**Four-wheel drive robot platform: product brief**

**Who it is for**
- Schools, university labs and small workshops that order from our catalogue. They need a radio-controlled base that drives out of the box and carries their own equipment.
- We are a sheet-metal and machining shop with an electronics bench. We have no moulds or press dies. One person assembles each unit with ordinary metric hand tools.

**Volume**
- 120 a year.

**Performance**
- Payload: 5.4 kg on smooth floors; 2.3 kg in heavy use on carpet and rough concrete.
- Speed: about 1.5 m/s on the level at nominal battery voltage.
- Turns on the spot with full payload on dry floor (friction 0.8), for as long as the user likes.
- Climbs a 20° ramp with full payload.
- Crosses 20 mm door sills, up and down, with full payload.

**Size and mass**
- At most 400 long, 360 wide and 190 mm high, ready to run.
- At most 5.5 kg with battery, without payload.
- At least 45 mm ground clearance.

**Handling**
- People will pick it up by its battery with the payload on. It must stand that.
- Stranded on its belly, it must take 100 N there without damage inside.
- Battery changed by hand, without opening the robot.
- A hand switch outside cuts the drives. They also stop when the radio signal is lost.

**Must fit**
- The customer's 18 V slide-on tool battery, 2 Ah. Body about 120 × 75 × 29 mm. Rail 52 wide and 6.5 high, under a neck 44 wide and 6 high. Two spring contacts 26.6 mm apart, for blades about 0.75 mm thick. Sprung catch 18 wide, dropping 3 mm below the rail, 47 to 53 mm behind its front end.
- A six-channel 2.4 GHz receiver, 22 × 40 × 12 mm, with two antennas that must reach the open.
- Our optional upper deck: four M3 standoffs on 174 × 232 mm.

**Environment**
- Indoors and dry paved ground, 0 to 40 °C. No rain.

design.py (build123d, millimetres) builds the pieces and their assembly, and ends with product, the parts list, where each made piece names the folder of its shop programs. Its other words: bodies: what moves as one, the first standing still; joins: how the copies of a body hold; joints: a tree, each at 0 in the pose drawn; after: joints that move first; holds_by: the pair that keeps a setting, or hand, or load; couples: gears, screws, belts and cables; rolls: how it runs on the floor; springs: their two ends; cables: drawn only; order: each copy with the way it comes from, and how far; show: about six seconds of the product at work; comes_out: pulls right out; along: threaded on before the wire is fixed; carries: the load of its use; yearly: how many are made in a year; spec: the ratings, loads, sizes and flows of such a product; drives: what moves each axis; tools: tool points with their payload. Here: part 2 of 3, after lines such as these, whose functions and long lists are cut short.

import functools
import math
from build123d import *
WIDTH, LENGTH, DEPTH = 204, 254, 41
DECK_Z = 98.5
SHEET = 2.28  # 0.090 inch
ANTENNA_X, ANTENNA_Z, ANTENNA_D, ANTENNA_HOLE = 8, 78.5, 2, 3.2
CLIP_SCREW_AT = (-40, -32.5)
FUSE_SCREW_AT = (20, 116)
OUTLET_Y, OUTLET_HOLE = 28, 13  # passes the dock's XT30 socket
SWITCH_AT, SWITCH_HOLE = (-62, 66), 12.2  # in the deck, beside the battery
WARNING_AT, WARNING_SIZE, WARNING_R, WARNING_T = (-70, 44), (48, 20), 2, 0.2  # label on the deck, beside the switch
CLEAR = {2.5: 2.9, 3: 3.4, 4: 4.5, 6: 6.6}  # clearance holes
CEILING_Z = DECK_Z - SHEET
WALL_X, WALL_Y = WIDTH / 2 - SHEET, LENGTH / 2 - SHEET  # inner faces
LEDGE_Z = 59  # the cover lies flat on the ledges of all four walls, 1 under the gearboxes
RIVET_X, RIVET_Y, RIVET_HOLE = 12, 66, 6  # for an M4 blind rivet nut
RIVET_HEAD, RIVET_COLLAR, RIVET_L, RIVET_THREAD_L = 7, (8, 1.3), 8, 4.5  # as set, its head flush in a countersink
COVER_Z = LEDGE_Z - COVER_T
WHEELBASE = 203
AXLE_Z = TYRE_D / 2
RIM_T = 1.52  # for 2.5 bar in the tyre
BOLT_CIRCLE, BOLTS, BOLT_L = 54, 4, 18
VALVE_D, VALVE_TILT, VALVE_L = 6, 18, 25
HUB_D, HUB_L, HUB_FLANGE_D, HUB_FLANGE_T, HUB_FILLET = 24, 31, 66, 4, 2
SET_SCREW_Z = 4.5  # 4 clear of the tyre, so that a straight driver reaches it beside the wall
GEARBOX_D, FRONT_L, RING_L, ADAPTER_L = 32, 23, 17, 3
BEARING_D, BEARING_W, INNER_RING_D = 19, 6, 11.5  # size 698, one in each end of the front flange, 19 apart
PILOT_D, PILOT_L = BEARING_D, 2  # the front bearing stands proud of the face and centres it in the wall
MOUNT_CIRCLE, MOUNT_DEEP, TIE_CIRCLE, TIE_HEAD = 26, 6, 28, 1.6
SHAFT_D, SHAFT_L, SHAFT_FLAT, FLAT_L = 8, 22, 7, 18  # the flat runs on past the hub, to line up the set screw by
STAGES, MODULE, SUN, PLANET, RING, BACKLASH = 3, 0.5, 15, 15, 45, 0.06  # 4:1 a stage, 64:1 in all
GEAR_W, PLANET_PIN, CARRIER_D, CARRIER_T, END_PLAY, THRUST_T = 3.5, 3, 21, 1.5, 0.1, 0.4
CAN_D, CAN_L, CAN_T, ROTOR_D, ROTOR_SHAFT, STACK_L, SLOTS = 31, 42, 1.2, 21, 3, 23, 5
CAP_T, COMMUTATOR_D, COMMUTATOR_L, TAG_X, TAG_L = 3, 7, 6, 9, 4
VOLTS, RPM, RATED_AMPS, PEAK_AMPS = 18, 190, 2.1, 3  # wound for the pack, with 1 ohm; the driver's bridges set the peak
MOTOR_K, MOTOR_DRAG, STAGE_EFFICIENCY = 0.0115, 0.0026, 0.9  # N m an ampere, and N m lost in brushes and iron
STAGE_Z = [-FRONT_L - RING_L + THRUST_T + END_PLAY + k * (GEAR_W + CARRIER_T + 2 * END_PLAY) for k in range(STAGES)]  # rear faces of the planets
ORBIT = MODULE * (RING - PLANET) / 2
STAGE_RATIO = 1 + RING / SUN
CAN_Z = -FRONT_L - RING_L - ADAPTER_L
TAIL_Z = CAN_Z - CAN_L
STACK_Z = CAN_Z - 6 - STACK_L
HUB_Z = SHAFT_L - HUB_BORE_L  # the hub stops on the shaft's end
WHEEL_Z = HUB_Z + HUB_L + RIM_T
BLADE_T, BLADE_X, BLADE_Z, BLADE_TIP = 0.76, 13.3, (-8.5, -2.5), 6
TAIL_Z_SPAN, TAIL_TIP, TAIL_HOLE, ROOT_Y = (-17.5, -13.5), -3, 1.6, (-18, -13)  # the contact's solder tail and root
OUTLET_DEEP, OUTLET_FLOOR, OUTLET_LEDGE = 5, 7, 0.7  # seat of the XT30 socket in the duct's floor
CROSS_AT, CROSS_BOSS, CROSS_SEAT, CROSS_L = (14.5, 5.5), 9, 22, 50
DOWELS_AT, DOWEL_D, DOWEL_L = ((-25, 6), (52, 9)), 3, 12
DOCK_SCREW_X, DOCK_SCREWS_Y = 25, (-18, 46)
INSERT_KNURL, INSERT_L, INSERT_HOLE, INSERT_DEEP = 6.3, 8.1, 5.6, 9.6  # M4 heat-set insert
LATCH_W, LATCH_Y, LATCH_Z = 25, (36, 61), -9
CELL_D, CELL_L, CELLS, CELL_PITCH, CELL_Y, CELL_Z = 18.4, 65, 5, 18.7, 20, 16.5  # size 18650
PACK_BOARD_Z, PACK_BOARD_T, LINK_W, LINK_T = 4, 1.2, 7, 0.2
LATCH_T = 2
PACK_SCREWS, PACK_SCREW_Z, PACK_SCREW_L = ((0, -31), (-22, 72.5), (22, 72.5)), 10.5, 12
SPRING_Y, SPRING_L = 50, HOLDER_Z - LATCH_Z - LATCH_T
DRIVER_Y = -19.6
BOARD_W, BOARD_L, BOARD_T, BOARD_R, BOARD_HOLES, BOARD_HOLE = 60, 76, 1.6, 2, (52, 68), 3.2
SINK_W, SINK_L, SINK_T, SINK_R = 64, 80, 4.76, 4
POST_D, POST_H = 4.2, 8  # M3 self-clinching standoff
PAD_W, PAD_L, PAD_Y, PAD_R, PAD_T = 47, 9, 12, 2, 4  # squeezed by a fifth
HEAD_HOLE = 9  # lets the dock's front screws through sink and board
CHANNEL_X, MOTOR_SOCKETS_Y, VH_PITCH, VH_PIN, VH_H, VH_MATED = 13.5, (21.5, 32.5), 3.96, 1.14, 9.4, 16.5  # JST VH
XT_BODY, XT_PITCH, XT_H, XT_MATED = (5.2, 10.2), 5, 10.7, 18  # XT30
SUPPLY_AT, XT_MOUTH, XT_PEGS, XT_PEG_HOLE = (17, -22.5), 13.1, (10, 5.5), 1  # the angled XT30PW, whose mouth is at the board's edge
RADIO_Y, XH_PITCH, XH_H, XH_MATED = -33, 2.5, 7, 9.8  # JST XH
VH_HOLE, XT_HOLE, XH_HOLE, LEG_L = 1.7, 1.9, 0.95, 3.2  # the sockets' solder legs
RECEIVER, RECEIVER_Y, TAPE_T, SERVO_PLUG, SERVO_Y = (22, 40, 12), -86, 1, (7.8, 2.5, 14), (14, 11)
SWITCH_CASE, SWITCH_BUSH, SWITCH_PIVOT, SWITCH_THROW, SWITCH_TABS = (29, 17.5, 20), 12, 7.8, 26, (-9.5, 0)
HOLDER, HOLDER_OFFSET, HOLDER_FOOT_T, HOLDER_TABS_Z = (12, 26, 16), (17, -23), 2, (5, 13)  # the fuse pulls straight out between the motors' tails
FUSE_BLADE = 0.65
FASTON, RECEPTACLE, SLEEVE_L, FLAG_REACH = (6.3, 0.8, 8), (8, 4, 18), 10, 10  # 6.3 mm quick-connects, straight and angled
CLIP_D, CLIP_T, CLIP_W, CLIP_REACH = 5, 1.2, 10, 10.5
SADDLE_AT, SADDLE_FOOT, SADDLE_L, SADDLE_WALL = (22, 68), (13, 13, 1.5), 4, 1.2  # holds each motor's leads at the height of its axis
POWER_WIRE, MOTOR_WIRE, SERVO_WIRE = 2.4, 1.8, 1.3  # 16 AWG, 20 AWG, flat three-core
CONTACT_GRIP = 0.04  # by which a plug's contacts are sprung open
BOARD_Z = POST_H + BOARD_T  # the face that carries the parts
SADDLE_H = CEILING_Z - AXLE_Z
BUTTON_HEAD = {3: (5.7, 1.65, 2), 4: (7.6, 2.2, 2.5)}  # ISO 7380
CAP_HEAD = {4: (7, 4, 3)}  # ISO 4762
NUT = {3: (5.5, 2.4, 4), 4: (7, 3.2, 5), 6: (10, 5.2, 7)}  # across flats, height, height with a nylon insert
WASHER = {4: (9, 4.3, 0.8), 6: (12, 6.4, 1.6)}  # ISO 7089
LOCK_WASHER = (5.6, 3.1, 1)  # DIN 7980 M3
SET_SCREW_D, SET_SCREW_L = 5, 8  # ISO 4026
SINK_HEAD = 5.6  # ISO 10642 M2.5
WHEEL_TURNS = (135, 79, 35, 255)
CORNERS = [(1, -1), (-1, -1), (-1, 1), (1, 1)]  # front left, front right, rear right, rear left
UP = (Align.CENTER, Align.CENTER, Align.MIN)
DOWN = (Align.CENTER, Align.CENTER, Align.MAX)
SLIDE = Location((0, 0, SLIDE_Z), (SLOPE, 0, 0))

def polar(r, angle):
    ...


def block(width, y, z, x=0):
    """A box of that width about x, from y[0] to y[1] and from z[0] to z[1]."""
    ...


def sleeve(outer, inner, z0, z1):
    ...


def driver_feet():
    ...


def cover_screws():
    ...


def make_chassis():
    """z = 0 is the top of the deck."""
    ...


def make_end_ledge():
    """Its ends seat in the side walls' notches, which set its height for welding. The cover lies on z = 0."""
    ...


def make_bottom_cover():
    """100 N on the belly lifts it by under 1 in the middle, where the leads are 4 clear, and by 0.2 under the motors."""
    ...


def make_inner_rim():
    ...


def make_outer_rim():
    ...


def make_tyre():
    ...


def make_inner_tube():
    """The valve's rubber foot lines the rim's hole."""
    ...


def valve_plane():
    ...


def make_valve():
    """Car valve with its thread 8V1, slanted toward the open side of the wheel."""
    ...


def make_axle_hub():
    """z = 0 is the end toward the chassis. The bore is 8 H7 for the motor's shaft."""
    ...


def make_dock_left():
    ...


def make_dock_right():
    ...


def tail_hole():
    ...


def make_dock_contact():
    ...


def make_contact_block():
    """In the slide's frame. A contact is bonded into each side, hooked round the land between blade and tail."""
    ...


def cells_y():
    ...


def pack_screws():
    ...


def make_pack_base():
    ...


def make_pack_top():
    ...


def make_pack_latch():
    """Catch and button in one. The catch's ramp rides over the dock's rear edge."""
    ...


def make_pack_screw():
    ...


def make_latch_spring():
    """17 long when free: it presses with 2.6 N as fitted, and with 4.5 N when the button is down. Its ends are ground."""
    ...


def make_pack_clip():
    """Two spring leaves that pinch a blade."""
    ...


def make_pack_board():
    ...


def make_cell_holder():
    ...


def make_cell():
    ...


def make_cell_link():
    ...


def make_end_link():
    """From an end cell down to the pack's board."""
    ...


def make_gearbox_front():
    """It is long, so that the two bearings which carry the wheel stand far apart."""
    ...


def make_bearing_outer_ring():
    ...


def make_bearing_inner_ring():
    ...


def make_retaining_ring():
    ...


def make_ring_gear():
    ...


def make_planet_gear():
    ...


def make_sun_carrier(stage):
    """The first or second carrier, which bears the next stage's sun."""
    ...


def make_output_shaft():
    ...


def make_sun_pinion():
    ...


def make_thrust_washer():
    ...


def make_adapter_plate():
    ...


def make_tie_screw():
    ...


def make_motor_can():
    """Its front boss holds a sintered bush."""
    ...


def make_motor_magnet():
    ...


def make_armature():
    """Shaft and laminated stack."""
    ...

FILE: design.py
def make_winding():
    """The coils, and the commutator behind them."""
    with BuildPart() as winding:
        with Locations((0, 0, STACK_Z - 3.5)):
            Cylinder(ROTOR_D / 2 - 1.8, STACK_L + 7, align=UP)
        fillet(winding.edges().filter_by(GeomType.CIRCLE), 2.5)
        add(sleeve(COMMUTATOR_D, 1, TAIL_Z + CAP_T + END_PLAY, STACK_Z))
        add(make_armature(), mode=Mode.SUBTRACT)
    return winding.part


def make_brush():
    """Carbon block, arm and solder tag."""
    top = TAIL_Z + CAP_T
    with BuildPart() as brush:
        add(block(0.5, (-1.5, 1.5), (TAIL_Z - TAG_L, top + COMMUTATOR_L - 1), TAG_X))
        add(block(TAG_X - COMMUTATOR_D / 2, (-1.5, 1.5), (top + 1, top + COMMUTATOR_L - 1), (TAG_X + COMMUTATOR_D / 2) / 2))
    return brush.part


def make_brush_cap():
    """A raised dot marks the plus tag, at +x."""
    with BuildPart() as cap:
        with Locations((0, 0, TAIL_Z)):
            Cylinder(CAN_D / 2 - CAN_T, CAP_T, align=UP)
            Cylinder(5, 2, align=DOWN)
            Hole(ROTOR_SHAFT / 2 + 0.02)
            with GridLocations(2 * TAG_X, 0, 2, 1):
                Box(0.5, 3, 2 * CAP_T, mode=Mode.SUBTRACT)
            with Locations((TAG_X + 3, 0)):
                Cylinder(1, 0.5, align=DOWN)
    return cap.part


# ---------------------------------------------------------------- Motor driver

def board_holes():
    return [(sx * BOARD_HOLES[0] / 2, sy * BOARD_HOLES[1] / 2) for sx, sy in CORNERS]


def head_holes():
    return [(side * DOCK_SCREW_X, DOCK_SCREWS_Y[0] - DRIVER_Y) for side in (-1, 1)]


def motor_sockets():
    """On the board, in the order of CORNERS. The board hangs face down, so its x is the robot's -x."""
    return [(-sx * CHANNEL_X, MOTOR_SOCKETS_Y[sy > 0]) for sx, sy in CORNERS]


def sink_taps():
    return [(x, y - DRIVER_Y) for x, y in driver_feet()]


def sink_outline():
    with BuildSketch() as outline:
        RectangleRounded(SINK_W, SINK_L, SINK_R)
        for x, y in head_holes():
            with Locations((math.copysign(SINK_W / 2, x), y)):
                SlotCenterToCenter(SINK_W - 2 * DOCK_SCREW_X, HEAD_HOLE, mode=Mode.SUBTRACT)
    return outline.sketch


def make_heat_sink():
    """A flat plate that carries the board on four standoffs and spreads the bridges' heat into the deck."""
    with BuildPart() as sink:
        extrude(sink_outline(), amount=SINK_T)
        for places, d in ((board_holes(), POST_D), (sink_taps(), 2.5)):
            with Locations(*places):
                Hole(d / 2, SINK_T)
    return sink.part


def make_thermal_pad():
    with BuildPart() as pad:
        with BuildSketch():
            RectangleRounded(PAD_W, PAD_L, PAD_R)
        extrude(amount=PAD_T)
    return pad.part


def make_driver_board():
    with BuildPart() as board:
        with BuildSketch():
            RectangleRounded(BOARD_W, BOARD_L, BOARD_R)
            with Locations(*board_holes()):
                Circle(BOARD_HOLE / 2, mode=Mode.SUBTRACT)
            for x, y in head_holes():
                with Locations((math.copysign(BOARD_W / 2, x), y)):
                    SlotCenterToCenter(BOARD_W - 2 * DOCK_SCREW_X, HEAD_HOLE, mode=Mode.SUBTRACT)
            with Locations(*motor_sockets()), GridLocations(VH_PITCH, 0, 2, 1):
                Circle(VH_HOLE / 2, mode=Mode.SUBTRACT)
            with Locations(SUPPLY_AT):
                with GridLocations(0, XT_PITCH, 1, 2):
                    Circle(XT_HOLE / 2, mode=Mode.SUBTRACT)
                with Locations((XT_PEGS[0], 0)), GridLocations(0, 2 * XT_PEGS[1], 1, 2):
                    Circle(XT_PEG_HOLE / 2, mode=Mode.SUBTRACT)
            with Locations((0, RADIO_Y)), GridLocations(XH_PITCH, 0, 4, 1):
                Circle(XH_HOLE / 2, mode=Mode.SUBTRACT)
        extrude(amount=BOARD_T)
    return board.part


def make_motor_socket():
    """JST VH header: two pins and the wall that keys and latches the plug."""
    with BuildPart() as socket:
        add(block(7.9, (-4.8, 3.7), (0, 3.2)))
        add(block(5.5, (2.4, 3.7), (0, VH_H)))
        with GridLocations(VH_PITCH, 0, 2, 1):
            Box(VH_PIN, VH_PIN, VH_H + 1.5, align=UP)
            Box(VH_PIN, VH_PIN, LEG_L, align=DOWN)
    return socket.part


def make_motor_plug():
    with BuildPart() as plug:
        add(block(7.9, (-4.3, 2.3), (3.2, VH_MATED)))
        add(block(4, (2.3, 4.9), (VH_H + 1, VH_H + 3)))
        add(block(4, (3.8, 4.9), (VH_H - 3, VH_MATED - 1)))
        with GridLocations(VH_PITCH, 0, 2, 1):
            Box(VH_PIN - CONTACT_GRIP, VH_PIN - CONTACT_GRIP, VH_H + 2, align=UP, mode=Mode.SUBTRACT)
    return plug.part


def xt30_outline(inset):
    """Square at the plus end and round at the minus end, which keys it."""
    with BuildSketch() as outline:
        Rectangle(XT_BODY[0] - 2 * inset, XT_BODY[1] - 2 * inset)
        fillet(outline.vertices().group_by(Axis.Y)[-1], 2.2 - inset)
    return outline.sketch


def make_dock_plug():
    """XT30 with pins, on the harness's end at the dock."""
    with BuildPart() as plug:
        extrude(xt30_outline(0), amount=XT_H)
        extrude(Pos(0, 0, XT_H) * xt30_outline(0.6), amount=-6, mode=Mode.SUBTRACT)
        with GridLocations(0, XT_PITCH, 1, 2):
            Cylinder(1, XT_H - 1, align=UP)
            Cylinder(0.8, LEG_L, align=DOWN)
    return plug.part


def make_dock_socket():
    """XT30 with sleeves, which is always the live side."""
    with BuildPart() as socket:
        extrude(Pos(0, 0, XT_H) * xt30_outline(0), amount=XT_MATED - XT_H)
        extrude(Pos(0, 0, XT_H) * xt30_outline(0.65), amount=-5.8)
        with GridLocations(0, XT_PITCH, 1, 2):
            Cylinder(1 - CONTACT_GRIP / 2, XT_H, align=UP, mode=Mode.SUBTRACT)
    return socket.part


def supply_axis():
    """The angled socket's housing, which lies on the board with its mouth toward +x."""
    return Location(Plane(origin=(XT_MOUTH - XT_H, 0, XT_BODY[0] / 2), x_dir=(0, 0, 1), z_dir=(1, 0, 0)))


def make_supply_socket():
    """XT30PW with pins, so that the supply leaves level with the board. Two soldered pegs take the plug's pull."""
    with BuildPart() as socket:
        add(supply_axis() * make_dock_plug())
        with GridLocations(0, XT_PITCH, 1, 2):
            Box(1.2, 1.2, XT_BODY[0] / 2, align=UP)
            Cylinder(0.8, LEG_L, align=DOWN)
        with Locations((XT_PEGS[0], 0)), GridLocations(0, 2 * XT_PEGS[1], 1, 2):
            Box(2, 1.4, XT_BODY[0] / 2, align=UP)
            Cylinder(0.4, LEG_L, align=DOWN)
    return socket.part


def make_supply_plug():
    """XT30 with sleeves and its two solder cups, on the harness's end at the board."""
    with BuildPart() as plug:
        add(make_dock_socket())
        with Locations((0, 0, XT_MATED)), GridLocations(0, XT_PITCH, 1, 2):
            Cylinder(1, LEG_L, align=UP)
    return plug.part


def make_radio_socket():
    with BuildPart() as socket:
        add(block(12.4, (-3.4, 2.35), (0, XH_H)))
        add(block(10.8, (-2.6, 1.55), (2, XH_H)), mode=Mode.SUBTRACT)
        with GridLocations(3 * XH_PITCH, 0, 2, 1):
            add(block(1.5, (0, 3), (3, XH_H)), mode=Mode.SUBTRACT)
        with GridLocations(XH_PITCH, 0, 4, 1):
            Box(0.64, 0.64, LEG_L, align=DOWN)
    return socket.part


def make_radio_plug():
    with BuildPart() as plug:
        add(block(10.8 + CONTACT_GRIP, (-2.6, 1.55), (2, XH_MATED)))
        with GridLocations(3 * XH_PITCH, 0, 2, 1):
            add(block(1.2, (0, 2.3), (3.5, XH_MATED)))  # keys
    return plug.part


# ---------------------------------------------------------------- Other electrics (bought)

def make_receiver():
    wide, long, high = RECEIVER
    with BuildPart() as receiver:
        Box(*RECEIVER, align=UP)
        fillet(receiver.edges().filter_by(Axis.Z), 2)
        with Locations(*((0, SERVO_Y[0] - k * (SERVO_Y[0] - SERVO_Y[1]), high) for k in range(6))):  # six channels
            Box(SERVO_PLUG[0] - CONTACT_GRIP, SERVO_PLUG[1], 7, align=DOWN, mode=Mode.SUBTRACT)
    return receiver.part


def make_foam_tape():
    with BuildPart() as tape:
        Box(RECEIVER[0] - 3, RECEIVER[1] - 4, TAPE_T, align=UP)
    return tape.part


def make_servo_plug():
    with BuildPart() as plug:
        Box(*SERVO_PLUG, align=UP)
    return plug.part


def make_antenna_grommet():
    """The wall's outer face lies on z = 0."""
    lip = 0.8
    with BuildPart() as ring:
        with Locations((0, 0, lip / 2), (0, 0, -SHEET - lip / 2)):
            Cylinder((ANTENNA_HOLE + 1.3) / 2, lip)
        fillet(ring.edges().filter_by(GeomType.CIRCLE), 0.25)
        Cylinder(ANTENNA_HOLE / 2, SHEET, align=DOWN)
        Hole(ANTENNA_D / 2)
    return ring.part


def make_switch_case():
    """Case, M12 x 1 bush with its keyway, and two 6.3 mm tabs. z = 0 seats behind the panel."""
    with BuildPart() as case:
        Box(*SWITCH_CASE, align=DOWN)
        chamfer(case.edges().group_by(Axis.Z)[0], 1.2)
        Cylinder(6, SWITCH_BUSH, align=UP)
        chamfer(case.edges().group_by(Axis.Z)[-1], 0.6)
        add(block(1.8, (-0.95, 0.95), (0, SWITCH_BUSH), 6), mode=Mode.SUBTRACT)
        with Locations((0, 0, SWITCH_PIVOT - 4.4)):
            Cylinder(4.35, SWITCH_BUSH, align=UP, mode=Mode.SUBTRACT)
        with Locations(*((x, 0, -SWITCH_CASE[2]) for x in SWITCH_TABS)):
            Box(FASTON[1], FASTON[0], FASTON[2], align=DOWN)
    return case.part


def make_switch_lever():
    reach = 18.7
    with BuildPart() as lever:
        with Locations(Location((0, 0, SWITCH_PIVOT), (0, -SWITCH_THROW / 2, 0))):
            Sphere(4.3)
            Cone(2, 3, reach, align=UP)
            with Locations((0, 0, reach)):
                Sphere(3)
    return lever.part


def make_warning_label():
    with BuildPart() as label:
        with BuildSketch():
            RectangleRounded(*WARNING_SIZE, WARNING_R)
        extrude(amount=WARNING_T)
    return label.part


def make_fuse_holder():
    """z = 0 is the foot, with the screw at the origin. Its two 6.3 mm tabs point to the front."""
    wide, long, high = HOLDER
    with BuildPart() as holder:
        with BuildSketch():
            root = Vector(HOLDER_OFFSET) + (0, (long - wide) / 2)
            SlotCenterPoint(root / 2, root, 9)
            Circle(CLEAR[3] / 2, mode=Mode.SUBTRACT)
        extrude(amount=HOLDER_FOOT_T)
        with Locations(HOLDER_OFFSET):
            Box(*HOLDER, align=UP)
            for z in HOLDER_TABS_Z:
                add(block(FASTON[0], (-long / 2 - FASTON[2], 0), (z - FASTON[1] / 2, z + FASTON[1] / 2)))
        with Locations((*HOLDER_OFFSET, high - 4)):
            add(make_fuse(FUSE_BLADE - CONTACT_GRIP), mode=Mode.SUBTRACT)
    return holder.part


def make_fuse(blade=FUSE_BLADE):
    """ATO blade fuse, ISO 8820-3."""
    with BuildPart() as fuse:
        Box(5.1, 19.1, 12.3, align=UP)
        with GridLocations(0, 9.3, 1, 2):
            Box(blade, 5.2, 6.5, align=DOWN)
    return fuse.part


def tab_sleeve():
    """Of an insulated 6.3 mm quick-connect. The tab enters at z = 0."""
    with BuildPart() as part:
        Box(RECEPTACLE[0], RECEPTACLE[1], SLEEVE_L, align=UP)
        fillet(part.edges().filter_by(Axis.Z), 1.2)
        Box(FASTON[0], FASTON[1] - CONTACT_GRIP, FASTON[2], align=UP, mode=Mode.SUBTRACT)
    return part.part


def make_receptacle():
    with BuildPart() as receptacle:
        add(tab_sleeve())
        with Locations((0, 0, SLEEVE_L)):
            Cylinder(RECEPTACLE[1] / 2, RECEPTACLE[2] - SLEEVE_L, align=UP)
    return receptacle.part


def make_flag_receptacle():
    """Its lead leaves sideways, toward +x."""
    with BuildPart() as receptacle:
        add(tab_sleeve())
        with BuildSketch(Plane.YZ.offset(-RECEPTACLE[0] / 2)):
            with Locations((0, SLEEVE_L)):
                Circle(RECEPTACLE[1] / 2 - 0.1)
        extrude(amount=RECEPTACLE[0] / 2 + FLAG_REACH)
    return receptacle.part


def make_p_clip():
    """The screw stands at the origin; the leads run along y."""
    outer = CLIP_D / 2 + CLIP_T
    with BuildPart() as clip:
        with BuildSketch(Plane.XZ):
            with Locations((CLIP_REACH, outer)):
                Circle(outer)
            with Locations((-CLIP_W / 2, 0)):
                Rectangle(CLIP_REACH + CLIP_W / 2, 2 * CLIP_T, align=(Align.MIN, Align.MIN))
            with Locations((CLIP_REACH, outer)):
                Circle(CLIP_D / 2, mode=Mode.SUBTRACT)
        extrude(amount=CLIP_W / 2, both=True)
        fillet(clip.edges().filter_by(Axis.Z).group_by(Axis.X)[0], 4)
        Hole(2.2)
    return clip.part


def make_wire_saddle():
    """Its self-adhesive foot lies on z = 0. Two leads snap in through the slit, one above the other, and run along y."""
    with BuildPart() as saddle:
        Box(*SADDLE_FOOT, align=UP)
        fillet(saddle.edges().filter_by(Axis.Z), 2)
        with BuildSketch(Plane.XZ):
            Rectangle(2 * SADDLE_WALL, SADDLE_H, align=(Align.CENTER, Align.MIN))
            with Locations((0, SADDLE_H)):
                SlotCenterToCenter(MOTOR_WIRE, MOTOR_WIRE + 2 * SADDLE_WALL, rotation=90)
                SlotCenterToCenter(MOTOR_WIRE, MOTOR_WIRE, rotation=90, mode=Mode.SUBTRACT)
                Rectangle(MOTOR_WIRE + SADDLE_WALL, MOTOR_WIRE / 2, align=(Align.MIN, Align.CENTER), mode=Mode.SUBTRACT)
        extrude(amount=SADDLE_L / 2, both=True)
    return saddle.part


# ---------------------------------------------------------------- Fasteners

def shank(d, length):
    with BuildPart() as part:
        Cylinder(d / 2, length, align=DOWN)
        chamfer(part.edges().group_by(Axis.Z)[0], d / 10)
    return part.part


def key_socket(across, top, deep):
    with BuildPart() as socket:
        with BuildSketch(Plane.XY.offset(top)):
            RegularPolygon(across / 2, 6, major_radius=False)
        extrude(amount=-deep)
    return socket.part


def hexagon(across, high):
    with BuildPart() as part:
        Cylinder(0.577 * across, high, align=UP)
        chamfer(part.edges().filter_by(GeomType.CIRCLE), min(0.07 * across, high / 4))
        add(key_socket(across, high, high), mode=Mode.INTERSECT)
    return part.part


def make_button_screw(d, length):
    head, high, key = BUTTON_HEAD[d]
    with BuildPart() as screw:
        with BuildSketch(Plane.XZ):
            with BuildLine():
                Polyline((0.26 * head, high), (0, high), (0, 0), (head / 2, 0), (head / 2, 0.15 * high))
                RadiusArc((head / 2, 0.15 * high), (0.26 * head, high), -0.6 * head)
            make_face()
        revolve(axis=Axis.Z)
        add(shank(d, length))
        add(key_socket(key, high, 0.65 * high), mode=Mode.SUBTRACT)
    return screw.part


def make_cap_screw(d, length):
    head, high, key = CAP_HEAD[d]
    with BuildPart() as screw:
        Cylinder(head / 2, high, align=UP)
        chamfer(screw.edges().group_by(Axis.Z)[-1], d / 10)
        add(shank(d, length))
        add(key_socket(key, high, 0.55 * high), mode=Mode.SUBTRACT)
    return screw.part


def make_sink_screw():
    """ISO 10642 M2.5 x 6."""
    with BuildPart() as screw:
        Cone(1.25, SINK_HEAD / 2, SINK_HEAD / 2 - 1.25, align=DOWN)
        add(shank(2.5, 6))
        add(key_socket(1.5, 0, 1.1), mode=Mode.SUBTRACT)
    return screw.part


def make_rim_bolt():
    with BuildPart() as bolt:
        add(hexagon(NUT[6][0], 4))
        add(shank(6, BOLT_L))
    return bolt.part


def make_set_screw():
    with BuildPart() as screw:
        add(shank(SET_SCREW_D, SET_SCREW_L))
        add(key_socket(2.5, 0, 3), mode=Mode.SUBTRACT)
    return screw.part


def make_nut(d):
    """ISO 10511, with a nylon insert."""
    across, high, over = NUT[d]
    with BuildPart() as nut:
        add(hexagon(across, high))
        Cylinder(0.47 * across, over, align=UP)
        chamfer(nut.edges().group_by(Axis.Z)[-1], d / 10)
        Hole(d / 2)
    return nut.part


def make_panel_nut():
    with BuildPart() as nut:
        add(hexagon(14, 2))
        Hole(6)
    return nut.part


def make_washer(outer, inner, thick):
    return sleeve(outer, inner, 0, thick)


def make_lock_washer():
    with BuildPart() as washer:
        add(make_washer(*LOCK_WASHER))
        with Locations(Location((LOCK_WASHER[0] / 2, 0, LOCK_WASHER[2] / 2), (30, 0, 0))):
            Box(LOCK_WASHER[0] / 2, 0.2, 4, mode=Mode.SUBTRACT)
    return washer.part


def make_rivet_nut():
    """As set: its neck is folded to a collar behind the sheet, whose outer face lies on z = 0."""
    with BuildPart() as nut:
        Cone(RIVET_HOLE / 2, RIVET_HEAD / 2, (RIVET_HEAD - RIVET_HOLE) / 2, align=DOWN)
        Cylinder(RIVET_HOLE / 2, RIVET_L, align=DOWN)
        with Locations((0, 0, -SHEET)):
            Cylinder(RIVET_COLLAR[0] / 2, RIVET_COLLAR[1], align=DOWN)
        Hole(2)
        with Locations((0, 0, RIVET_THREAD_L - RIVET_L)):
            Cylinder(2.35, RIVET_L, align=UP, mode=Mode.SUBTRACT)
    return nut.part


def make_standoff():
    return sleeve(POST_D, 3, 0, POST_H)


def make_insert():
    """As melted in: the plastic has flowed round its knurl, so it is drawn at the wall of its hole."""
    return sleeve(INSERT_HOLE, 4, -INSERT_L, 0)  # without the knurl, which lies 0.35 deep in that wall


def make_dowel():
    with BuildPart() as dowel:
        Cylinder(DOWEL_D / 2, DOWEL_L, align=UP)
        chamfer(dowel.edges().filter_by(GeomType.CIRCLE), 0.3)
    return dowel.part


# ---------------------------------------------------------------- Places

def turn(angle):
    return Location((0, 0, 0), (0, 0, angle))


def hanging(x, y, below=0):
    """Under the deck, upside down."""
    return Location((x, y, CEILING_Z - below), (0, 180, 0))


def at(place, *point):
    return (place * Pos(*point)).position


def way(place, *direction):
    return at(place, *direction) - place.position


FLIP = Location((0, 0, 0), (180, 0, 0))
DECK = Location((0, 0, DECK_Z))
PACK = DECK * SLIDE
DRIVER = hanging(0, DRIVER_Y)
PARTS_SIDE = DRIVER * Pos(0, 0, BOARD_Z)
MOTOR_SOCKETS = [PARTS_SIDE * Pos(*place) * turn(90 - 90 * sy) for place, (_, sy) in zip(motor_sockets(), CORNERS)]  # back to back, so a finger reaches each latch
SUPPLY_SOCKET, RADIO_SOCKET = PARTS_SIDE * Pos(*SUPPLY_AT), PARTS_SIDE * Pos(0, RADIO_Y)
SUPPLY_PLUG = SUPPLY_SOCKET * supply_axis()
RADIO = hanging(0, RECEIVER_Y, TAPE_T)
SERVO_PLUGS = [RADIO * Pos(0, y, RECEIVER[2] - 7) for y in SERVO_Y]
SWITCH = Location((*SWITCH_AT, CEILING_Z)) * turn(90)
FUSE_HOLDER, CLIP = hanging(*FUSE_SCREW_AT), hanging(*CLIP_SCREW_AT)
RECEPTACLES = [Location(at(FUSE_HOLDER, HOLDER_OFFSET[0], HOLDER_OFFSET[1] - HOLDER[1] / 2, z), (90, 0, 0)) for z in HOLDER_TABS_Z]
FLAGS = [Location(at(SWITCH, x, 0, -SWITCH_CASE[2])) * FLIP for x in SWITCH_TABS]
SADDLES = [hanging(sx * SADDLE_AT[0], sy * SADDLE_AT[1]) for sx, sy in CORNERS]
OUTLET = DECK * Pos(0, OUTLET_Y, OUTLET_DEEP - XT_MATED) * turn(90)
DOCK_SCREWS = [(side * DOCK_SCREW_X, y) for side in (1, -1) for y in DOCK_SCREWS_Y]
CROSS = DECK * Location((0, *CROSS_AT), (0, 90, 0))
MOTORS = [Location((sx * WALL_X, sy * WHEELBASE / 2, AXLE_Z), (0, 90 * sx, 0)) for sx, sy in CORNERS]
SHAFTS = [motor * turn(angle) for motor, angle in zip(MOTORS, WHEEL_TURNS)]
TAILS = [motor * turn(-90 * sy) for motor, (_, sy) in zip(MOTORS, CORNERS)]  # the tags lie level, plus toward the robot's middle
CARRIERS = [[motor * turn(angle * STAGE_RATIO ** (STAGES - 1 - stage)) for motor, angle in zip(MOTORS, WHEEL_TURNS)] for stage in range(STAGES - 1)]
ROTORS = [motor * turn(angle * STAGE_RATIO ** STAGES) for motor, angle in zip(MOTORS, WHEEL_TURNS)]
PLANETS = [motor * turn(a) * Pos(ORBIT, 0, z) * turn(-a * RING / PLANET) for motor, angle in zip(MOTORS, WHEEL_TURNS) for stage, z in enumerate(STAGE_Z)
           for a in (angle * STAGE_RATIO ** (STAGES - 1 - stage) + 120 * k for k in range(3))]
WHEELS = [shaft * Pos(0, 0, WHEEL_Z) for shaft in SHAFTS]
BOLT_PLACES = [wheel * turn(45 + 360 * k / BOLTS) * Pos(BOLT_CIRCLE / 2, 0, 0) for wheel in WHEELS for k in range(BOLTS)]
MOUNTS = [motor * Pos(*polar(MOUNT_CIRCLE / 2, 45 + 90 * k), SHEET) for motor in MOTORS for k in range(4)]
SET_SCREWS = [shaft * Location((SHAFT_FLAT - SHAFT_D / 2 + SET_SCREW_L, 0, HUB_Z + SET_SCREW_Z), (0, 90, 0)) for shaft in SHAFTS]  # on the flat
BEARINGS = [motor * Pos(0, 0, z) for motor in MOTORS for z in (PILOT_L - BEARING_W, -FRONT_L)]

if __name__ == "__main__":
    rivet_nut, standoff, insert, dowel, contact, receptacle = make_rivet_nut(), make_standoff(), make_insert(), make_dowel(), make_dock_contact(), make_receptacle()
    hub, inner_rim, outer_rim, tyre, tube, valve = make_axle_hub(), make_inner_rim(), make_outer_rim(), make_tyre(), make_inner_tube(), make_valve()
    front, ring_gear, adapter, tie_screw, thrust_washer = make_gearbox_front(), make_ring_gear(), make_adapter_plate(), make_tie_screw(), make_thrust_washer()
    outer_ring, inner_ring, retaining_ring, output_shaft = make_bearing_outer_ring(), make_bearing_inner_ring(), make_retaining_ring(), make_output_shaft()
    planet, pinion, armature, winding = make_planet_gear(), make_sun_pinion(), make_armature(), make_winding()
    first_carrier, second_carrier = make_sun_carrier(0), make_sun_carrier(1)
    can, magnet, brush_cap, brush = make_motor_can(), make_motor_magnet(), make_brush_cap(), make_brush()
    cell, cell_link, end_link, pack_clip, pack_screw = make_cell(), make_cell_link(), make_end_link(), make_pack_clip(), make_pack_screw()
    motor_socket, motor_plug, servo_plug, antenna_grommet = make_motor_socket(), make_motor_plug(), make_servo_plug(), make_antenna_grommet()
    end_ledge, saddle, flag = make_end_ledge(), make_wire_saddle(), make_flag_receptacle()
    m3x6, m3x8, m4x10, m4x12 = make_button_screw(3, 6), make_button_screw(3, 8), make_button_screw(4, 10), make_button_screw(4, 12)
    sink_screw, set_screw = make_sink_screw(), make_set_screw()
    rim_bolt, rim_washer, rim_nut, lock_washer = make_rim_bolt(), make_washer(*WASHER[6]), make_nut(6), make_lock_washer()
    assembly = Compound(children=[
        DECK * make_chassis(),  # Chassis-1
        *[turn(angle) * Pos(0, -WALL_Y, LEDGE_Z) * end_ledge for angle in (0, 180)],  # End ledge
        *[Location((x, y, LEDGE_Z)) * FLIP * rivet_nut for x, y in cover_screws()],  # Rivet nut
        Location((0, 0, COVER_Z)) * make_bottom_cover(),  # Bottom cover-1
        *[Location((x, y, COVER_Z)) * FLIP * m4x12 for x, y in cover_screws()],  # Cover screw
        *[Location((side * ANTENNA_X, -LENGTH / 2, ANTENNA_Z), (90, 0, 0)) * antenna_grommet for side in (1, -1)],  # Antenna grommet
        *[motor * front for motor in MOTORS],  # Gearbox front
        *[place * outer_ring for place in BEARINGS],  # Bearing outer ring
        *[place * inner_ring for place in BEARINGS],  # Bearing inner ring
        *[shaft * retaining_ring for shaft in SHAFTS],  # Retaining ring
        *[shaft * output_shaft for shaft in SHAFTS],  # Output shaft
        *[motor * ring_gear for motor in MOTORS],  # Ring gear
        *[place * planet for place in PLANETS],  # Planet gear
        *[place * first_carrier for place in CARRIERS[0]],  # First carrier
        *[place * second_carrier for place in CARRIERS[1]],  # Second carrier
        *[motor * thrust_washer for motor in MOTORS],  # Thrust washer
        *[motor * adapter for motor in MOTORS],  # Adapter plate
        *[motor * Pos(*polar(TIE_CIRCLE / 2, 90 * k), CAN_Z + TIE_HEAD) * tie_screw for motor in MOTORS for k in range(4)],  # Gearbox tie
        *[motor * can for motor in MOTORS],  # Motor can
        *[tail * turn(angle) * magnet for tail in TAILS for angle in (-65, 115)],  # Motor magnet
        *[rotor * armature for rotor in ROTORS],  # Armature
        *[rotor * winding for rotor in ROTORS],  # Winding
        *[rotor * pinion for rotor in ROTORS],  # Sun pinion
        *[tail * brush_cap for tail in TAILS],  # Brush cap
        *[tail * turn(angle) * brush for tail in TAILS for angle in (0, 180)],  # Motor terminal
        *[place * saddle for place in SADDLES],  # Wire saddle
        *[place * lock_washer for place in MOUNTS],  # Lock washer
        *[place * Pos(0, 0, LOCK_WASHER[2]) * m3x8 for place in MOUNTS],  # Motor screw
        *[shaft * Pos(0, 0, HUB_Z) * hub for shaft in SHAFTS],  # Axle hub
        *[place * set_screw for place in SET_SCREWS],  # Set screw
        *[wheel * FLIP * inner_rim for wheel in WHEELS],  # Inner rim
        *[wheel * outer_rim for wheel in WHEELS],  # Outer rim
        *[wheel * tyre for wheel in WHEELS],  # Tyre
        *[wheel * tube for wheel in WHEELS],  # Inner tube
        *[wheel * valve for wheel in WHEELS],  # Valve stem
        *[place * Pos(0, 0, -RIM_T - HUB_FLANGE_T) * FLIP * rim_bolt for place in BOLT_PLACES],  # Rim bolt
        *[place * Pos(0, 0, RIM_T) * rim_washer for place in BOLT_PLACES],  # Rim washer
        *[place * Pos(0, 0, RIM_T + WASHER[6][2]) * rim_nut for place in BOLT_PLACES],  # Rim nut
        DECK * make_dock_left(),  # Dock left half-1
        DECK * make_dock_right(),  # Dock right half-1
        PACK * make_contact_block(),  # Contact block-1
        *[PACK * Location(Plane.YZ.offset(side * BLADE_X - BLADE_T / 2)) * contact for side in (1, -1)],  # Dock contact
        *[DECK * Location((-DOWEL_L / 2, y, z), (0, 90, 0)) * dowel for y, z in DOWELS_AT],  # Dowel
        CROSS * Pos(0, 0, CROSS_SEAT) * make_cap_screw(4, CROSS_L),  # Cross screw-1
        CROSS * Pos(0, 0, -CROSS_SEAT) * FLIP * turn(30) * make_nut(4),  # Cross nut-1
        *[Location((x, y, DECK_Z)) * FLIP * insert for x, y in DOCK_SCREWS],  # Insert
        *[hanging(x, y) * m4x10 for x, y in DOCK_SCREWS],  # Dock screw
        OUTLET * make_dock_socket(),  # Dock socket-1
        OUTLET * make_dock_plug(),  # Dock plug-1
        PACK * make_pack_top(),  # Battery top shell-1
        PACK * make_pack_base(),  # Battery base shell-1
        *[PACK * Pos(*place) * FLIP * pack_screw for place in pack_screws()],  # Battery screw
        PACK * make_pack_board(),  # Battery board-1
        PACK * make_cell_holder(),  # Cell holder-1
        *[PACK * Location((0, y, CELL_Z), (0, 90 * (-1) ** k, 0)) * cell for k, y in enumerate(cells_y())],  # Cell
        *[PACK * Pos(-(-1) ** k * (CELL_L + LINK_T) / 2, y + CELL_PITCH / 2, CELL_Z) * cell_link for k, y in enumerate(cells_y()[:-1])],  # Cell link
        *[PACK * Pos(0, cells_y()[end], 0) * turn(180 * end) * end_link for end in (0, -1)],  # End link
        *[PACK * Pos(side * BLADE_X, 0, 0) * pack_clip for side in (1, -1)],  # Battery contact
        PACK * make_pack_latch(),  # Battery latch-1
        PACK * Pos(0, SPRING_Y, LATCH_Z + LATCH_T) * make_latch_spring(),  # Latch spring-1
        DRIVER * make_heat_sink(),  # Heat sink-1

        *[Location((x, y, DECK_Z)) * sink_screw for x, y in driver_feet()],  # Sink screw
        *[DRIVER * Pos(x, y) * standoff for x, y in board_holes()],  # Board standoff
        DRIVER * Pos(0, PAD_Y, SINK_T) * make_thermal_pad(),  # Thermal pad-1
        DRIVER * Pos(0, 0, POST_H) * make_driver_board(),  # Driver board-1
        *[PARTS_SIDE * Pos(x, y) * m3x6 for x, y in board_holes()],  # Board screw
        *[place * motor_socket for place in MOTOR_SOCKETS],  # Motor socket
        *[place * motor_plug for place in MOTOR_SOCKETS],  # Motor plug
        SUPPLY_SOCKET * make_supply_socket(),  # Supply socket-1
        SUPPLY_PLUG * make_supply_plug(),  # Supply plug-1
        RADIO_SOCKET * make_radio_socket(),  # Radio socket-1
        RADIO_SOCKET * make_radio_plug(),  # Radio plug-1
        hanging(0, RECEIVER_Y) * make_foam_tape(),  # Foam tape-1
        RADIO * make_receiver(),  # Receiver-1
        *[place * servo_plug for place in SERVO_PLUGS],  # Servo plug
        SWITCH * make_switch_case(),  # Main switch-1
        SWITCH * make_switch_lever(),  # Switch lever-1
        SWITCH * Pos(0, 0, SHEET) * make_panel_nut(),  # Switch nut-1
        Location((*WARNING_AT, DECK_Z)) * make_warning_label(),  # Warning label-1
        FUSE_HOLDER * make_fuse_holder(),  # Fuse holder-1
        FUSE_HOLDER * Pos(*HOLDER_OFFSET, HOLDER[2] - 4) * make_fuse(),  # Fuse-1
        Location((*FUSE_SCREW_AT, DECK_Z)) * make_button_screw(3, 10),  # Holder screw-1
        FUSE_HOLDER * Pos(0, 0, HOLDER_FOOT_T) * make_nut(3),  # Holder nut-1
        *[place * receptacle for place in RECEPTACLES],  # Receptacle
        *[place * flag for place in FLAGS],  # Flag receptacle
        CLIP * make_p_clip(),  # P-clip-1
        Location((*CLIP_SCREW_AT, DECK_Z)) * m4x12,  # Clip screw-1
        CLIP * Pos(0, 0, 2 * CLIP_T) * make_washer(*WASHER[4]),  # Clip washer-1
        CLIP * Pos(0, 0, 2 * CLIP_T + WASHER[4][2]) * make_nut(4),  # Clip nut-1
    ])


# ---------------------------------------------------------------- Harness

def cable(d, colour, *corners):
    """Straight runs through the corners, with bends of a little over three diameters' radius."""
    points = [Vector(p) for p in corners]
    runs = [(b - a).normalized() for a, b in zip(points, points[1:])]
    through = [(points[0], runs[0])]
    for point, before, after in zip(points[1:], runs, runs[1:]):
        back = 3.2 * d * math.tan(math.radians(before.get_angle(after)) / 2)
        through += [(point - before * back, before), (point + after * back, after)]
    return {"d": d, "finish": f"{colour} plastic", "through": [["chassis", list(p), list(v)] for p, v in [*through, (points[-1], runs[-1])]]}


def motor_leads():
    """Red is soldered to the marked plus tag on the bench, so all four motors are alike however they are turned in the wall.

    The harness reverses neither side; the driver's controller reverses the right one. Each pair turns up again behind its plug, to its saddle."""
    leads, lane, under = [], WALL_X + TAIL_Z - TAG_L + MOTOR_WIRE / 2, 72.5
    for (sx, sy), socket, tail in zip(CORNERS, MOTOR_SOCKETS, TAILS):
        for pole, colour in ((1, "red"), (-1, "black")):
            start, tag = at(socket, -pole * VH_PITCH / 2, 0, VH_MATED), at(tail, pole * TAG_X, 0, TAIL_Z - TAG_L + MOTOR_WIRE / 2)
            low, x, held = start.Z - 3.3 * MOTOR_WIRE, sx * SADDLE_AT[0], AXLE_Z + pole * MOTOR_WIRE / 2
            last = [(sx * lane, sy * 84, held)] if pole > 0 else [(sx * lane, sy * 84, under), (sx * lane, tag.Y - sy * 6, under)]  # minus passes under the plus tag
            leads.append(cable(MOTOR_WIRE, colour, start, (start.X, start.Y, low), (start.X, start.Y + sy * 9, low), (start.X, start.Y + sy * 19, held - 4),
                               (x, start.Y + sy * 40, held), (x, sy * (SADDLE_AT[1] + 6), held), *last, tag))
    return leads


def dock_leads():
    """Inside the dock, from the contacts' tails to its own socket."""
    leads, level = [], tail_hole()[1]
    for side, colour in ((1, "red"), (-1, "black")):
        end = at(OUTLET, 0, -side * XT_PITCH / 2, XT_MATED)
        corners = [at(PACK, x, y, level) for x, y in ((side * BLADE_X, TAIL_TIP - 1), (side * BLADE_X, 0), (end.X, 11))]
        leads.append(cable(POWER_WIRE, colour, *corners, (end.X, end.Y, corners[-1].Z + 2.5), end))
    return leads


def power_leads():
    """One harness, made on the bench: an XT30 at each end, and four quick-connects for the fuse and the switch. A loop ahead of the P-clip lets the board's plug come off."""
    fuse_out, fuse_in = (at(place, 0, 0, RECEPTACLE[2]) for place in RECEPTACLES)
    switch_out, switch_in = (at(place, FLAG_REACH, 0, SLEEVE_L) for place in FLAGS)
    clip, apart, under, bend_y = at(CLIP, CLIP_REACH, 0, CLIP_D / 2 + CLIP_T), POWER_WIRE / 2 + 0.05, 74, fuse_out.Y - 9
    plus, minus = (at(OUTLET, 0, side * XT_PITCH / 2, -LEG_L) for side in (-1, 1))

    def to_plug(side):
        x, end = clip.X - side * apart, at(SUPPLY_PLUG, 0, side * XT_PITCH / 2, XT_MATED + LEG_L)
        loop_x, loop_y = -69 + side * apart, -65 + side * apart
        return [(x, -5, clip.Z), (x, loop_y, clip.Z), (loop_x, loop_y, end.Z), (loop_x, end.Y, end.Z), end]

    return [cable(POWER_WIRE, "red", plus, (plus.X, plus.Y, under), (plus.X, 39, under), (fuse_in.X, bend_y, fuse_in.Z), fuse_in),
            cable(POWER_WIRE, "red", fuse_out, (fuse_out.X, bend_y, fuse_out.Z), (-28, bend_y, fuse_out.Z), (switch_in.X + 8, switch_in.Y, switch_in.Z), switch_in),
            cable(POWER_WIRE, "red", switch_out, (switch_out.X + 10, switch_out.Y, switch_out.Z), (switch_out.X + 10, 25, under), *to_plug(-1)),
            cable(POWER_WIRE, "black", minus, (minus.X, minus.Y, under), (-20, minus.Y, under), (-38, minus.Y, clip.Z), (clip.X - apart, 20, clip.Z), *to_plug(1))]


def radio_leads():
    leads, root_y, root_z = [], RECEIVER_Y - RECEIVER[1] / 2, at(RADIO, 0, 0, RECEIVER[2] - 3).Z
    for side, plug, low in zip((1, -1), SERVO_PLUGS, (70, 67)):
        start, end = at(RADIO_SOCKET, side * XH_PITCH, 0, XH_MATED), at(plug, 0, 0, SERVO_PLUG[2])
        leads.append(cable(SERVO_WIRE, "orange", start, (start.X, start.Y, low), (end.X, end.Y, low), end))
    for side, bend, tip in ((1, (6.5, -140, 80), (5, -152, 82)), (-1, (-11, -141, 78.5), (-17, -154, 82))):
        x = side * ANTENNA_X
        leads.append(cable(ANTENNA_D, "black", (x, root_y, root_z), (x, root_y - 3, root_z), (x, 4 - WALL_Y, ANTENNA_Z), (x, -LENGTH / 2 - 3, ANTENNA_Z), bend, tip))
    return leads


# ---------------------------------------------------------------- Product

NAMES = ("front left", "front right", "rear right", "rear left")
RATED_TORQUE, PEAK_TORQUE = (math.floor(10 * (MOTOR_K * amps - MOTOR_DRAG) * (STAGE_RATIO * STAGE_EFFICIENCY) ** STAGES) / 10 for amps in (RATED_AMPS, PEAK_AMPS))  # 1 and 1.4
GEARMOTOR = f"planetary gear motor {GEARBOX_D} mm, {VOLTS} V, {RPM} rpm, {RATED_TORQUE:g} N m, {RATED_AMPS} A, {STAGE_RATIO ** STAGES:g}:1, shaft on two ball bearings 698"
BATTERY = "slide-on lithium-ion tool battery 18 V 2 Ah, 5 cells, with protection board and thermistor"
TYRE = "pneumatic tyre 6 x 2 with inner tube, ribbed, 152 x 48, 2.5 bar"
TOGGLE = "toggle switch M12, on-off, SPST, 20 A 24 V DC"  # the heavy-duty kind, for the motors' 12 A
GEARMOTOR_PARTS = {  # count in one gearmotor, material, finish, grams
    "Gearbox front": (1, "aluminium A380", "aluminium", 34), "Bearing outer ring": (2, "bearing steel", "steel", 4.8), "Bearing inner ring": (2, "bearing steel", "steel", 2.4),
    "Retaining ring": (1, "spring steel", "blackened steel", 0.2), "Output shaft": (1, "steel C45", "steel", 23), "Ring gear": (1, "steel", "blackened steel", 50),
    "Planet gear": (3 * STAGES, "hardened steel", "steel", 1), "First carrier": (1, "hardened steel", "steel", 5.8), "Second carrier": (1, "hardened steel", "steel", 5.8),
    "Thrust washer": (1, "hardened steel", "blackened steel", 1), "Adapter plate": (1, "zinc", "zinc", 14), "Gearbox tie": (4, "steel", "blackened steel", 0.6),
    "Motor can": (1, "steel", "zinc steel", 44), "Motor magnet": (2, "ferrite", "dark grey plastic", 12), "Armature": (1, "electrical steel", "steel", 35), "Winding": (1, "copper", "copper", 17),
    "Sun pinion": (1, "hardened steel", "blackened steel", 1), "Brush cap": (1, "PA6-GF30", "white plastic", 3), "Motor terminal": (2, "brass and carbon", "brass", 0.4)}
BATTERY_PARTS = {
    "Battery top shell": (1, "PC-ABS", "#e8960c plastic", 52), "Battery base shell": (1, "PC-ABS", "black plastic", 45), "Battery board": (1, "FR4", "green plastic", 14),
    "Cell holder": (1, "PC-ABS", "black plastic", 14), "Cell": (CELLS, "nickel-plated steel", "#3a8f5a plastic", 45), "Cell link": (CELLS - 1, "nickel-plated steel", "nickel", 0.3),
    "End link": (2, "nickel-plated steel", "nickel", 0.3), "Battery contact": (2, "phosphor bronze", "tinned", 0.7), "Battery latch": (1, "acetal (POM)", "black plastic", 5),
    "Latch spring": (1, "spring steel", "steel", 0.19), "Battery screw": (len(PACK_SCREWS), "steel", "blackened steel", 0.4)}


def copies(name, count, set_number=0):
    """The names of that many copies; with set_number, those of the later corners."""
    return [f"{name}-{set_number * count + k + 1}" for k in range(count)]


def of_corner(k, **counts):
    return [copy for name, count in counts.items() for copy in copies(name.replace("_", " "), count, k)]


def unit(name, parts):
    return {piece: {"bought": name, "material": material, "finish": finish, "grams": grams} for piece, (_, material, finish, grams) in parts.items()}


def unit_copies(parts, k=0):
    return [copy for piece, (count, *_) in parts.items() for copy in copies(piece, count, k)]


def sold(name, material, finish, grams, **more):
    return {"bought": name, "material": material, "finish": finish, "grams": grams, **more}


def thread(d, pitch, start, end, male=False):
    return {"male": male, "d": d, "pitch": pitch, "from": list(start), "to": list(end)}


def put(names, direction, travel, **more):
    return {"put": [names] if isinstance(names, str) else names, "from": list(direction), "travel": travel, **more}


def hinge(name, on, place, axis):
    return {"name": name, "type": "hinge", "on": on, "moves": name, "at": list(place), "axis": list(axis)}


def drive_train(k):
    """Bodies, joints and couples of one corner, from the wheel back to the armature."""
    name, n, axle = NAMES[k], k + 1, (1, 0, 0)
    train = [(f"{name} rotor", f"Sun pinion-{n}", CAN_Z), (f"{name} first carrier", f"First carrier-{n}", STAGE_Z[1]),
             (f"{name} second carrier", f"Second carrier-{n}", STAGE_Z[2]), (name, f"Output shaft-{n}", 0)]
    bodies = {name: of_corner(k, Output_shaft=1, Bearing_inner_ring=2, Retaining_ring=1, Axle_hub=1, Set_screw=1, Inner_rim=1, Outer_rim=1, Tyre=1, Inner_tube=1,
                              Valve_stem=1, Rim_bolt=BOLTS, Rim_washer=BOLTS, Rim_nut=BOLTS),
              **{body: [copy] for body, copy, _ in train[1:-1]}, train[0][0]: of_corner(k, Armature=1, Winding=1, Sun_pinion=1)}
    joints, couples = [hinge(body, "chassis", at(MOTORS[k], 0, 0, z), axle) for body, _, z in reversed(train)], []
    for stage in reversed(range(STAGES)):
        (fast, sun, _), (slow, pins, _) = train[stage:stage + 2]
        couples.append({"follows": fast, "drive": slow, "ratio": STAGE_RATIO, "between": [sun, pins], "unit": True})
        for i in range(3 * stage, 3 * stage + 3):
            body, planet_copy = f"{name} planet {i + 1}", copies("Planet gear", 3 * STAGES, k)[i]
            bodies[body] = [planet_copy]
            joints.append(hinge(body, slow, at(PLANETS[3 * STAGES * k + i], 0, 0, GEAR_W / 2), axle))
            couples.append({"follows": body, "drive": slow, "ratio": -RING / PLANET, "between": [planet_copy, pins], "unit": True})
    return bodies, joints, couples


def motor_steps(k):
    """The gearmotor goes in aslant and swings up about its lower edge, so it can be changed with all the electrics in place."""
    (sx, sy), out, swing = CORNERS[k], (CORNERS[k][0], 0, 0), 28
    back, down = polar(-SHAFT_L, swing)
    return [{"put": unit_copies(GEARMOTOR_PARTS, k), "turn": {"at": [sx * WALL_X, sy * WHEELBASE / 2, AXLE_Z - GEARBOX_D / 2], "axis": [0, -sx, 0], "angle": swing},
             "path": [[sx * back, 0, down], [0, 0, -45]]},
            put(copies("Lock washer", 4, k), out, 10), put(copies("Motor screw", 4, k), out, 15)]


def wheel_steps(k):
    out, back, n, stem = (CORNERS[k][0], 0, 0), (-CORNERS[k][0], 0, 0), k + 1, WHEELS[k] * Location(valve_plane())
    return [{"group": f"{NAMES[k]} wheel", "steps": [
                {"put": [f"Tyre-{n}", f"Inner tube-{n}", f"Valve stem-{n}"]},
                {"put": [f"Outer rim-{n}"], "turn": {"at": list(stem.position), "axis": list(way(WHEELS[k], 0, 1, 0)), "angle": VALVE_TILT - 2},  # threaded over the valve
                 "path": [list(way(stem, 0, 0, VALVE_L + 3)), list(way(WHEELS[k], 0, 0, 40))]},
                put(f"Inner rim-{n}", back, 40), put(f"Axle hub-{n}", back, 40),
                put(copies("Rim bolt", BOLTS, k), back, 30), put(copies("Rim washer", BOLTS, k), out, 30), put(copies("Rim nut", BOLTS, k), out, 30)]},
            put(f"@{NAMES[k]} wheel", out, 30), put(f"Set screw-{n}", way(SET_SCREWS[k], 0, 0, 1), 12)]


TRAINS = [drive_train(k) for k in range(4)]
ABOVE, BELOW, LEFT, RIGHT, FRONT = (0, 0, 1), (0, 0, -1), (1, 0, 0), (-1, 0, 0), (0, -1, 0)
UP_SLOPE, OFF_SLOPE, ALONG_LEVER = way(PACK, 0, 1, 0), way(PACK, 0, 0, 1), way(SWITCH * Rot(0, -SWITCH_THROW / 2, 0), 0, 0, 1)

product = {
    "name": "Four-wheel drive robot platform",
    "yearly": 120,
    "pieces": {
        "Chassis": {"folder": "chassis", "material": "aluminium 5052-H32", "finish": "aluminium"},
        "End ledge": {"folder": "end_ledge", "material": "aluminium 5052-H32", "finish": "aluminium"},
        "Bottom cover": {"folder": "bottom_cover", "material": "aluminium 5052-H32", "finish": "aluminium"},
        "Axle hub": {"folder": "axle_hub", "material": "aluminium 6061-T6", "finish": "black anodised"},
        "Inner rim": {"folder": "inner_rim", "material": "steel DC01", "finish": "black paint"},  # both rims are powder coated
        "Outer rim": {"folder": "outer_rim", "material": "steel DC01", "finish": "black paint"},
        "Dock left half": {"folder": "dock_left", "material": "PETG", "finish": "black plastic"},
        "Dock right half": {"folder": "dock_right", "material": "PETG", "finish": "black plastic"},
        "Contact block": {"folder": "contact_block", "material": "PETG", "finish": "black plastic"},
        "Dock contact": {"folder": "dock_contact", "material": "brass C260", "finish": "tinned"},
        "Heat sink": {"folder": "heat_sink", "material": "aluminium 5052-H32", "finish": "aluminium"},
        "Thermal pad": {"folder": "thermal_pad", "material": "silicone", "finish": "light blue rubber"},  # a filled gap pad of 3 W/m K
        "Driver board": {"folder": "driver_board", "material": "FR4", "finish": "green plastic"},
        **unit(GEARMOTOR, GEARMOTOR_PARTS),
        **unit(BATTERY, BATTERY_PARTS),
        "Tyre": sold(TYRE, "rubber", "black rubber", 215),
        "Inner tube": sold(TYRE, "butyl rubber", "black rubber", 50, flexible=True),
        "Valve stem": sold(TYRE, "brass", "brass", 6),
        "Motor socket": sold("JST VH header B2P-VH, 2 poles, 10 A", "PA6", "white plastic", 0.6),
        "Motor plug": sold("JST VH plug VHR-2N, 2 poles, 10 A", "PA6", "white plastic", 0.9),
        "Supply socket": sold("XT30PW angled board connector, 2 poles, 15 A", "PA6", "yellow plastic", 1.3),
        "Supply plug": sold("XT30 plug, 2 poles, 15 A", "PA6", "yellow plastic", 1),
        "Dock socket": sold("XT30 cable connector, female, 2 poles, 15 A", "PA6", "yellow plastic", 1),
        "Dock plug": sold("XT30 cable plug, male, 2 poles, 15 A", "PA6", "yellow plastic", 1),
        "Radio socket": sold("JST XH header B4B-XH, 4 poles, 3 A", "PA6", "white plastic", 0.4),
        "Radio plug": sold("JST XH plug XHP-4, 4 poles, 3 A", "PA6", "white plastic", 0.4),
        "Servo plug": sold("servo plug, 3 poles, 2.54 mm", "PA6", "black plastic", 0.4),
        "Receiver": sold("radio control receiver 2.4 GHz, 6 channels, 5 V 0.2 W, two antennas", "ABS", "dark grey plastic", 12),
        "Foam tape": sold("double-sided foam tape 1 mm, 19 x 36", "foam", "grey rubber", 0.3),
        "Main switch": sold(TOGGLE, "brass and thermoset plastic", "black plastic", 21, threads=[thread(12, 1, (0, 0, 0.5), (0, 0, SWITCH_BUSH), male=True)]),
        "Switch lever": sold(TOGGLE, "brass", "chrome", 5.5),
        "Switch nut": sold("thin panel nut M12x1, hexagon 14, 2 thick, brass", "brass", "nickel plated", 1, threads=[thread(12, 1, (0, 0, 0), (0, 0, 2))]),
        "Warning label": sold("printed self-adhesive label 48 x 20, ON A SLOPE, HOLD OR CHOCK THE ROBOT BEFORE SWITCHING OFF", "polyester", "yellow plastic", 0.3),
        "Fuse holder": sold("blade fuse holder ATO, screw foot, 6.3 mm tabs, 32 V 20 A", "PA6", "black plastic", 8),
        "Fuse": sold("blade fuse ATO 15 A 32 V", "PA6", "blue plastic", 1.4),
        "Receptacle": sold("insulated quick-connect terminal 6.3 mm, 20 A", "brass", "blue plastic", 1),
        "Flag receptacle": sold("insulated flag quick-connect terminal 6.3 mm, 20 A", "brass", "blue plastic", 1),
        "P-clip": sold("nylon P-clip 5 mm, 10 wide, M4, black", "pa6", "black plastic", 0.6, flexible=True),
        "Wire saddle": sold("self-adhesive standoff wire saddle, nylon, foot 13 x 13, 20 high", "pa66", "white plastic", 0.6),
        "Antenna grommet": sold("rubber grommet for a 3.2 mm hole, 3.2 x 2, 2.3 mm panel", "rubber", "black rubber", 0.05, flexible=True),
        "Lock washer": sold("spring lock washer M3, DIN 7980, square section, 3.1 x 5.6 x 1", "zinc steel", "zinc steel", 0.1),
        "Rivet nut": sold("blind rivet nut M4, small countersunk head, sheet 0.5-3, steel", "zinc steel", "zinc steel", 1.1, set=True,
                          threads=[thread(4, 0.7, (0, 0, RIVET_THREAD_L - RIVET_L), (0, 0, -RIVET_L))]),
        "Board standoff": {"bought": f"STANDOFF M3x{POST_H}"},
        "Insert": sold(f"heat-set insert M4 x {INSERT_L}, knurl {INSERT_KNURL}, for a hole of {INSERT_HOLE}, brass", "brass", "brass", 1,
                       threads=[thread(4, 0.7, (0, 0, 0), (0, 0, -INSERT_L))]),
        "Dowel": {"bought": "ISO2338 3x12"},
        # Set screws, the switch's nut and the cover, board, dock and sink screws are locked by a patch or a drop of threadlocker
        "Set screw": {"bought": "ISO4026 M5x8", "finish": "blackened steel"},
        "Cross screw": {"bought": f"ISO4762 M4x{CROSS_L}", "finish": "blackened steel"},
        **{piece: {"bought": size, "finish": "zinc steel"} for piece, size in {
            "Cover screw": "ISO7380 M4x12", "Board screw": "ISO7380 M3x6", "Motor screw": "ISO7380 M3x8", "Dock screw": "ISO7380 M4x10", "Sink screw": "ISO10642 M2.5x6",
            "Holder screw": "ISO7380 M3x10", "Holder nut": "ISO10511 M3", "Clip screw": "ISO7380 M4x12", "Clip washer": "ISO7089 M4", "Clip nut": "ISO10511 M4",
            "Cross nut": "ISO10511 M4", "Rim bolt": f"ISO4017 M6x{BOLT_L}", "Rim washer": "ISO7089 M6", "Rim nut": "ISO7040 M6"}.items()},
        "Gearbox front": sold(GEARMOTOR, *GEARMOTOR_PARTS["Gearbox front"][1:], threads=[
            thread(3, 0.5, (*polar(MOUNT_CIRCLE / 2, a), 0), (*polar(MOUNT_CIRCLE / 2, a), -MOUNT_DEEP)) for a in (45, 135, 225, 315)]),
        "Battery screw": sold(BATTERY, *BATTERY_PARTS["Battery screw"][1:], threads=[thread(2.2, -0.8, (0, 0, 0), (0, 0, -PACK_SCREW_L), male=True)]),
        "Battery contact": sold(BATTERY, *BATTERY_PARTS["Battery contact"][1:], flexible=True),
    },
    "bodies": {"chassis": ["Chassis-1"], **{body: parts for train in TRAINS for body, parts in train[0].items()},
               "battery": [copy for copy in unit_copies(BATTERY_PARTS) if copy != "Battery latch-1"], "latch": ["Battery latch-1"], "main switch": ["Switch lever-1"]},
    "joins": [
        *([strip, "Chassis-1", "weld"] for strip in copies("End ledge", 2)),  # TIG, with the corner seams: at both ends, and stitched along the wall on the deck's side
        *([nut, "Chassis-1", "stake"] for nut in copies("Rivet nut", 4)),  # pulled from below, once the seams are welded and dressed
        *([nut, strip, "stake"] for nut, strip in zip(copies("Rivet nut", 6)[4:], copies("End ledge", 2))),
        *([post, "Heat sink-1", "press"] for post in copies("Board standoff", 4)),
        *([ring, "Chassis-1", "snap"] for ring in copies("Antenna grommet", 2)),
        # The inserts are 0.7 larger over the knurl than their holes, and are melted in with a hot tip
        *([bush, "Dock left half-1", "press"] for bush in copies("Insert", 2)),
        *([bush, "Dock right half-1", "press"] for bush in copies("Insert", 2, 1)),
        *([blade, "Contact block-1", "glue"] for blade in copies("Dock contact", 2)),  # epoxy, once their leads are soldered on
        ["Dock socket-1", "Dock left half-1", "glue"],  # epoxy; its seat's ledge takes the plug's push
        *([clip, "Chassis-1", "glue"] for clip in copies("Wire saddle", 4)),
        *([socket, "Driver board-1", "solder"] for socket in (*copies("Motor socket", 4), "Supply socket-1", "Radio socket-1")),
        # Plugs, quick-connects and the fuse hold by their sprung contacts, the motor plugs by a latch as well; all pull off by hand
        *([plug, socket, "press"] for plug, socket in zip(copies("Motor plug", 4), copies("Motor socket", 4))),
        ["Dock plug-1", "Dock socket-1", "press"], ["Supply plug-1", "Supply socket-1", "press"], ["Radio plug-1", "Radio socket-1", "press"], ["Fuse-1", "Fuse holder-1", "press"],
        *([plug, "Receiver-1", "press"] for plug in copies("Servo plug", 2)),
        *([plug, "Fuse holder-1", "press"] for plug in copies("Receptacle", 2)), *([plug, "Main switch-1", "press"] for plug in copies("Flag receptacle", 2)),
        *([f"Cell link-{k}", f"Cell-{k + i}", "weld"] for k in range(1, CELLS) for i in (0, 1)), ["End link-1", "Cell-1", "weld"], ["End link-2", f"Cell-{CELLS}", "weld"],  # spot welds
        *([part, "Battery board-1", "solder"] for part in (*copies("End link", 2), *copies("Battery contact", 2))),
        ["Cell holder-1", "Battery board-1", "glue"],  # the pack's shells hold the two together
        ["Foam tape-1", "Chassis-1", "glue"], ["Receiver-1", "Foam tape-1", "glue"], ["Thermal pad-1", "Heat sink-1", "glue"],
        ["Warning label-1", "Chassis-1", "glue"],  # tape, pad and label are self-adhesive
    ],
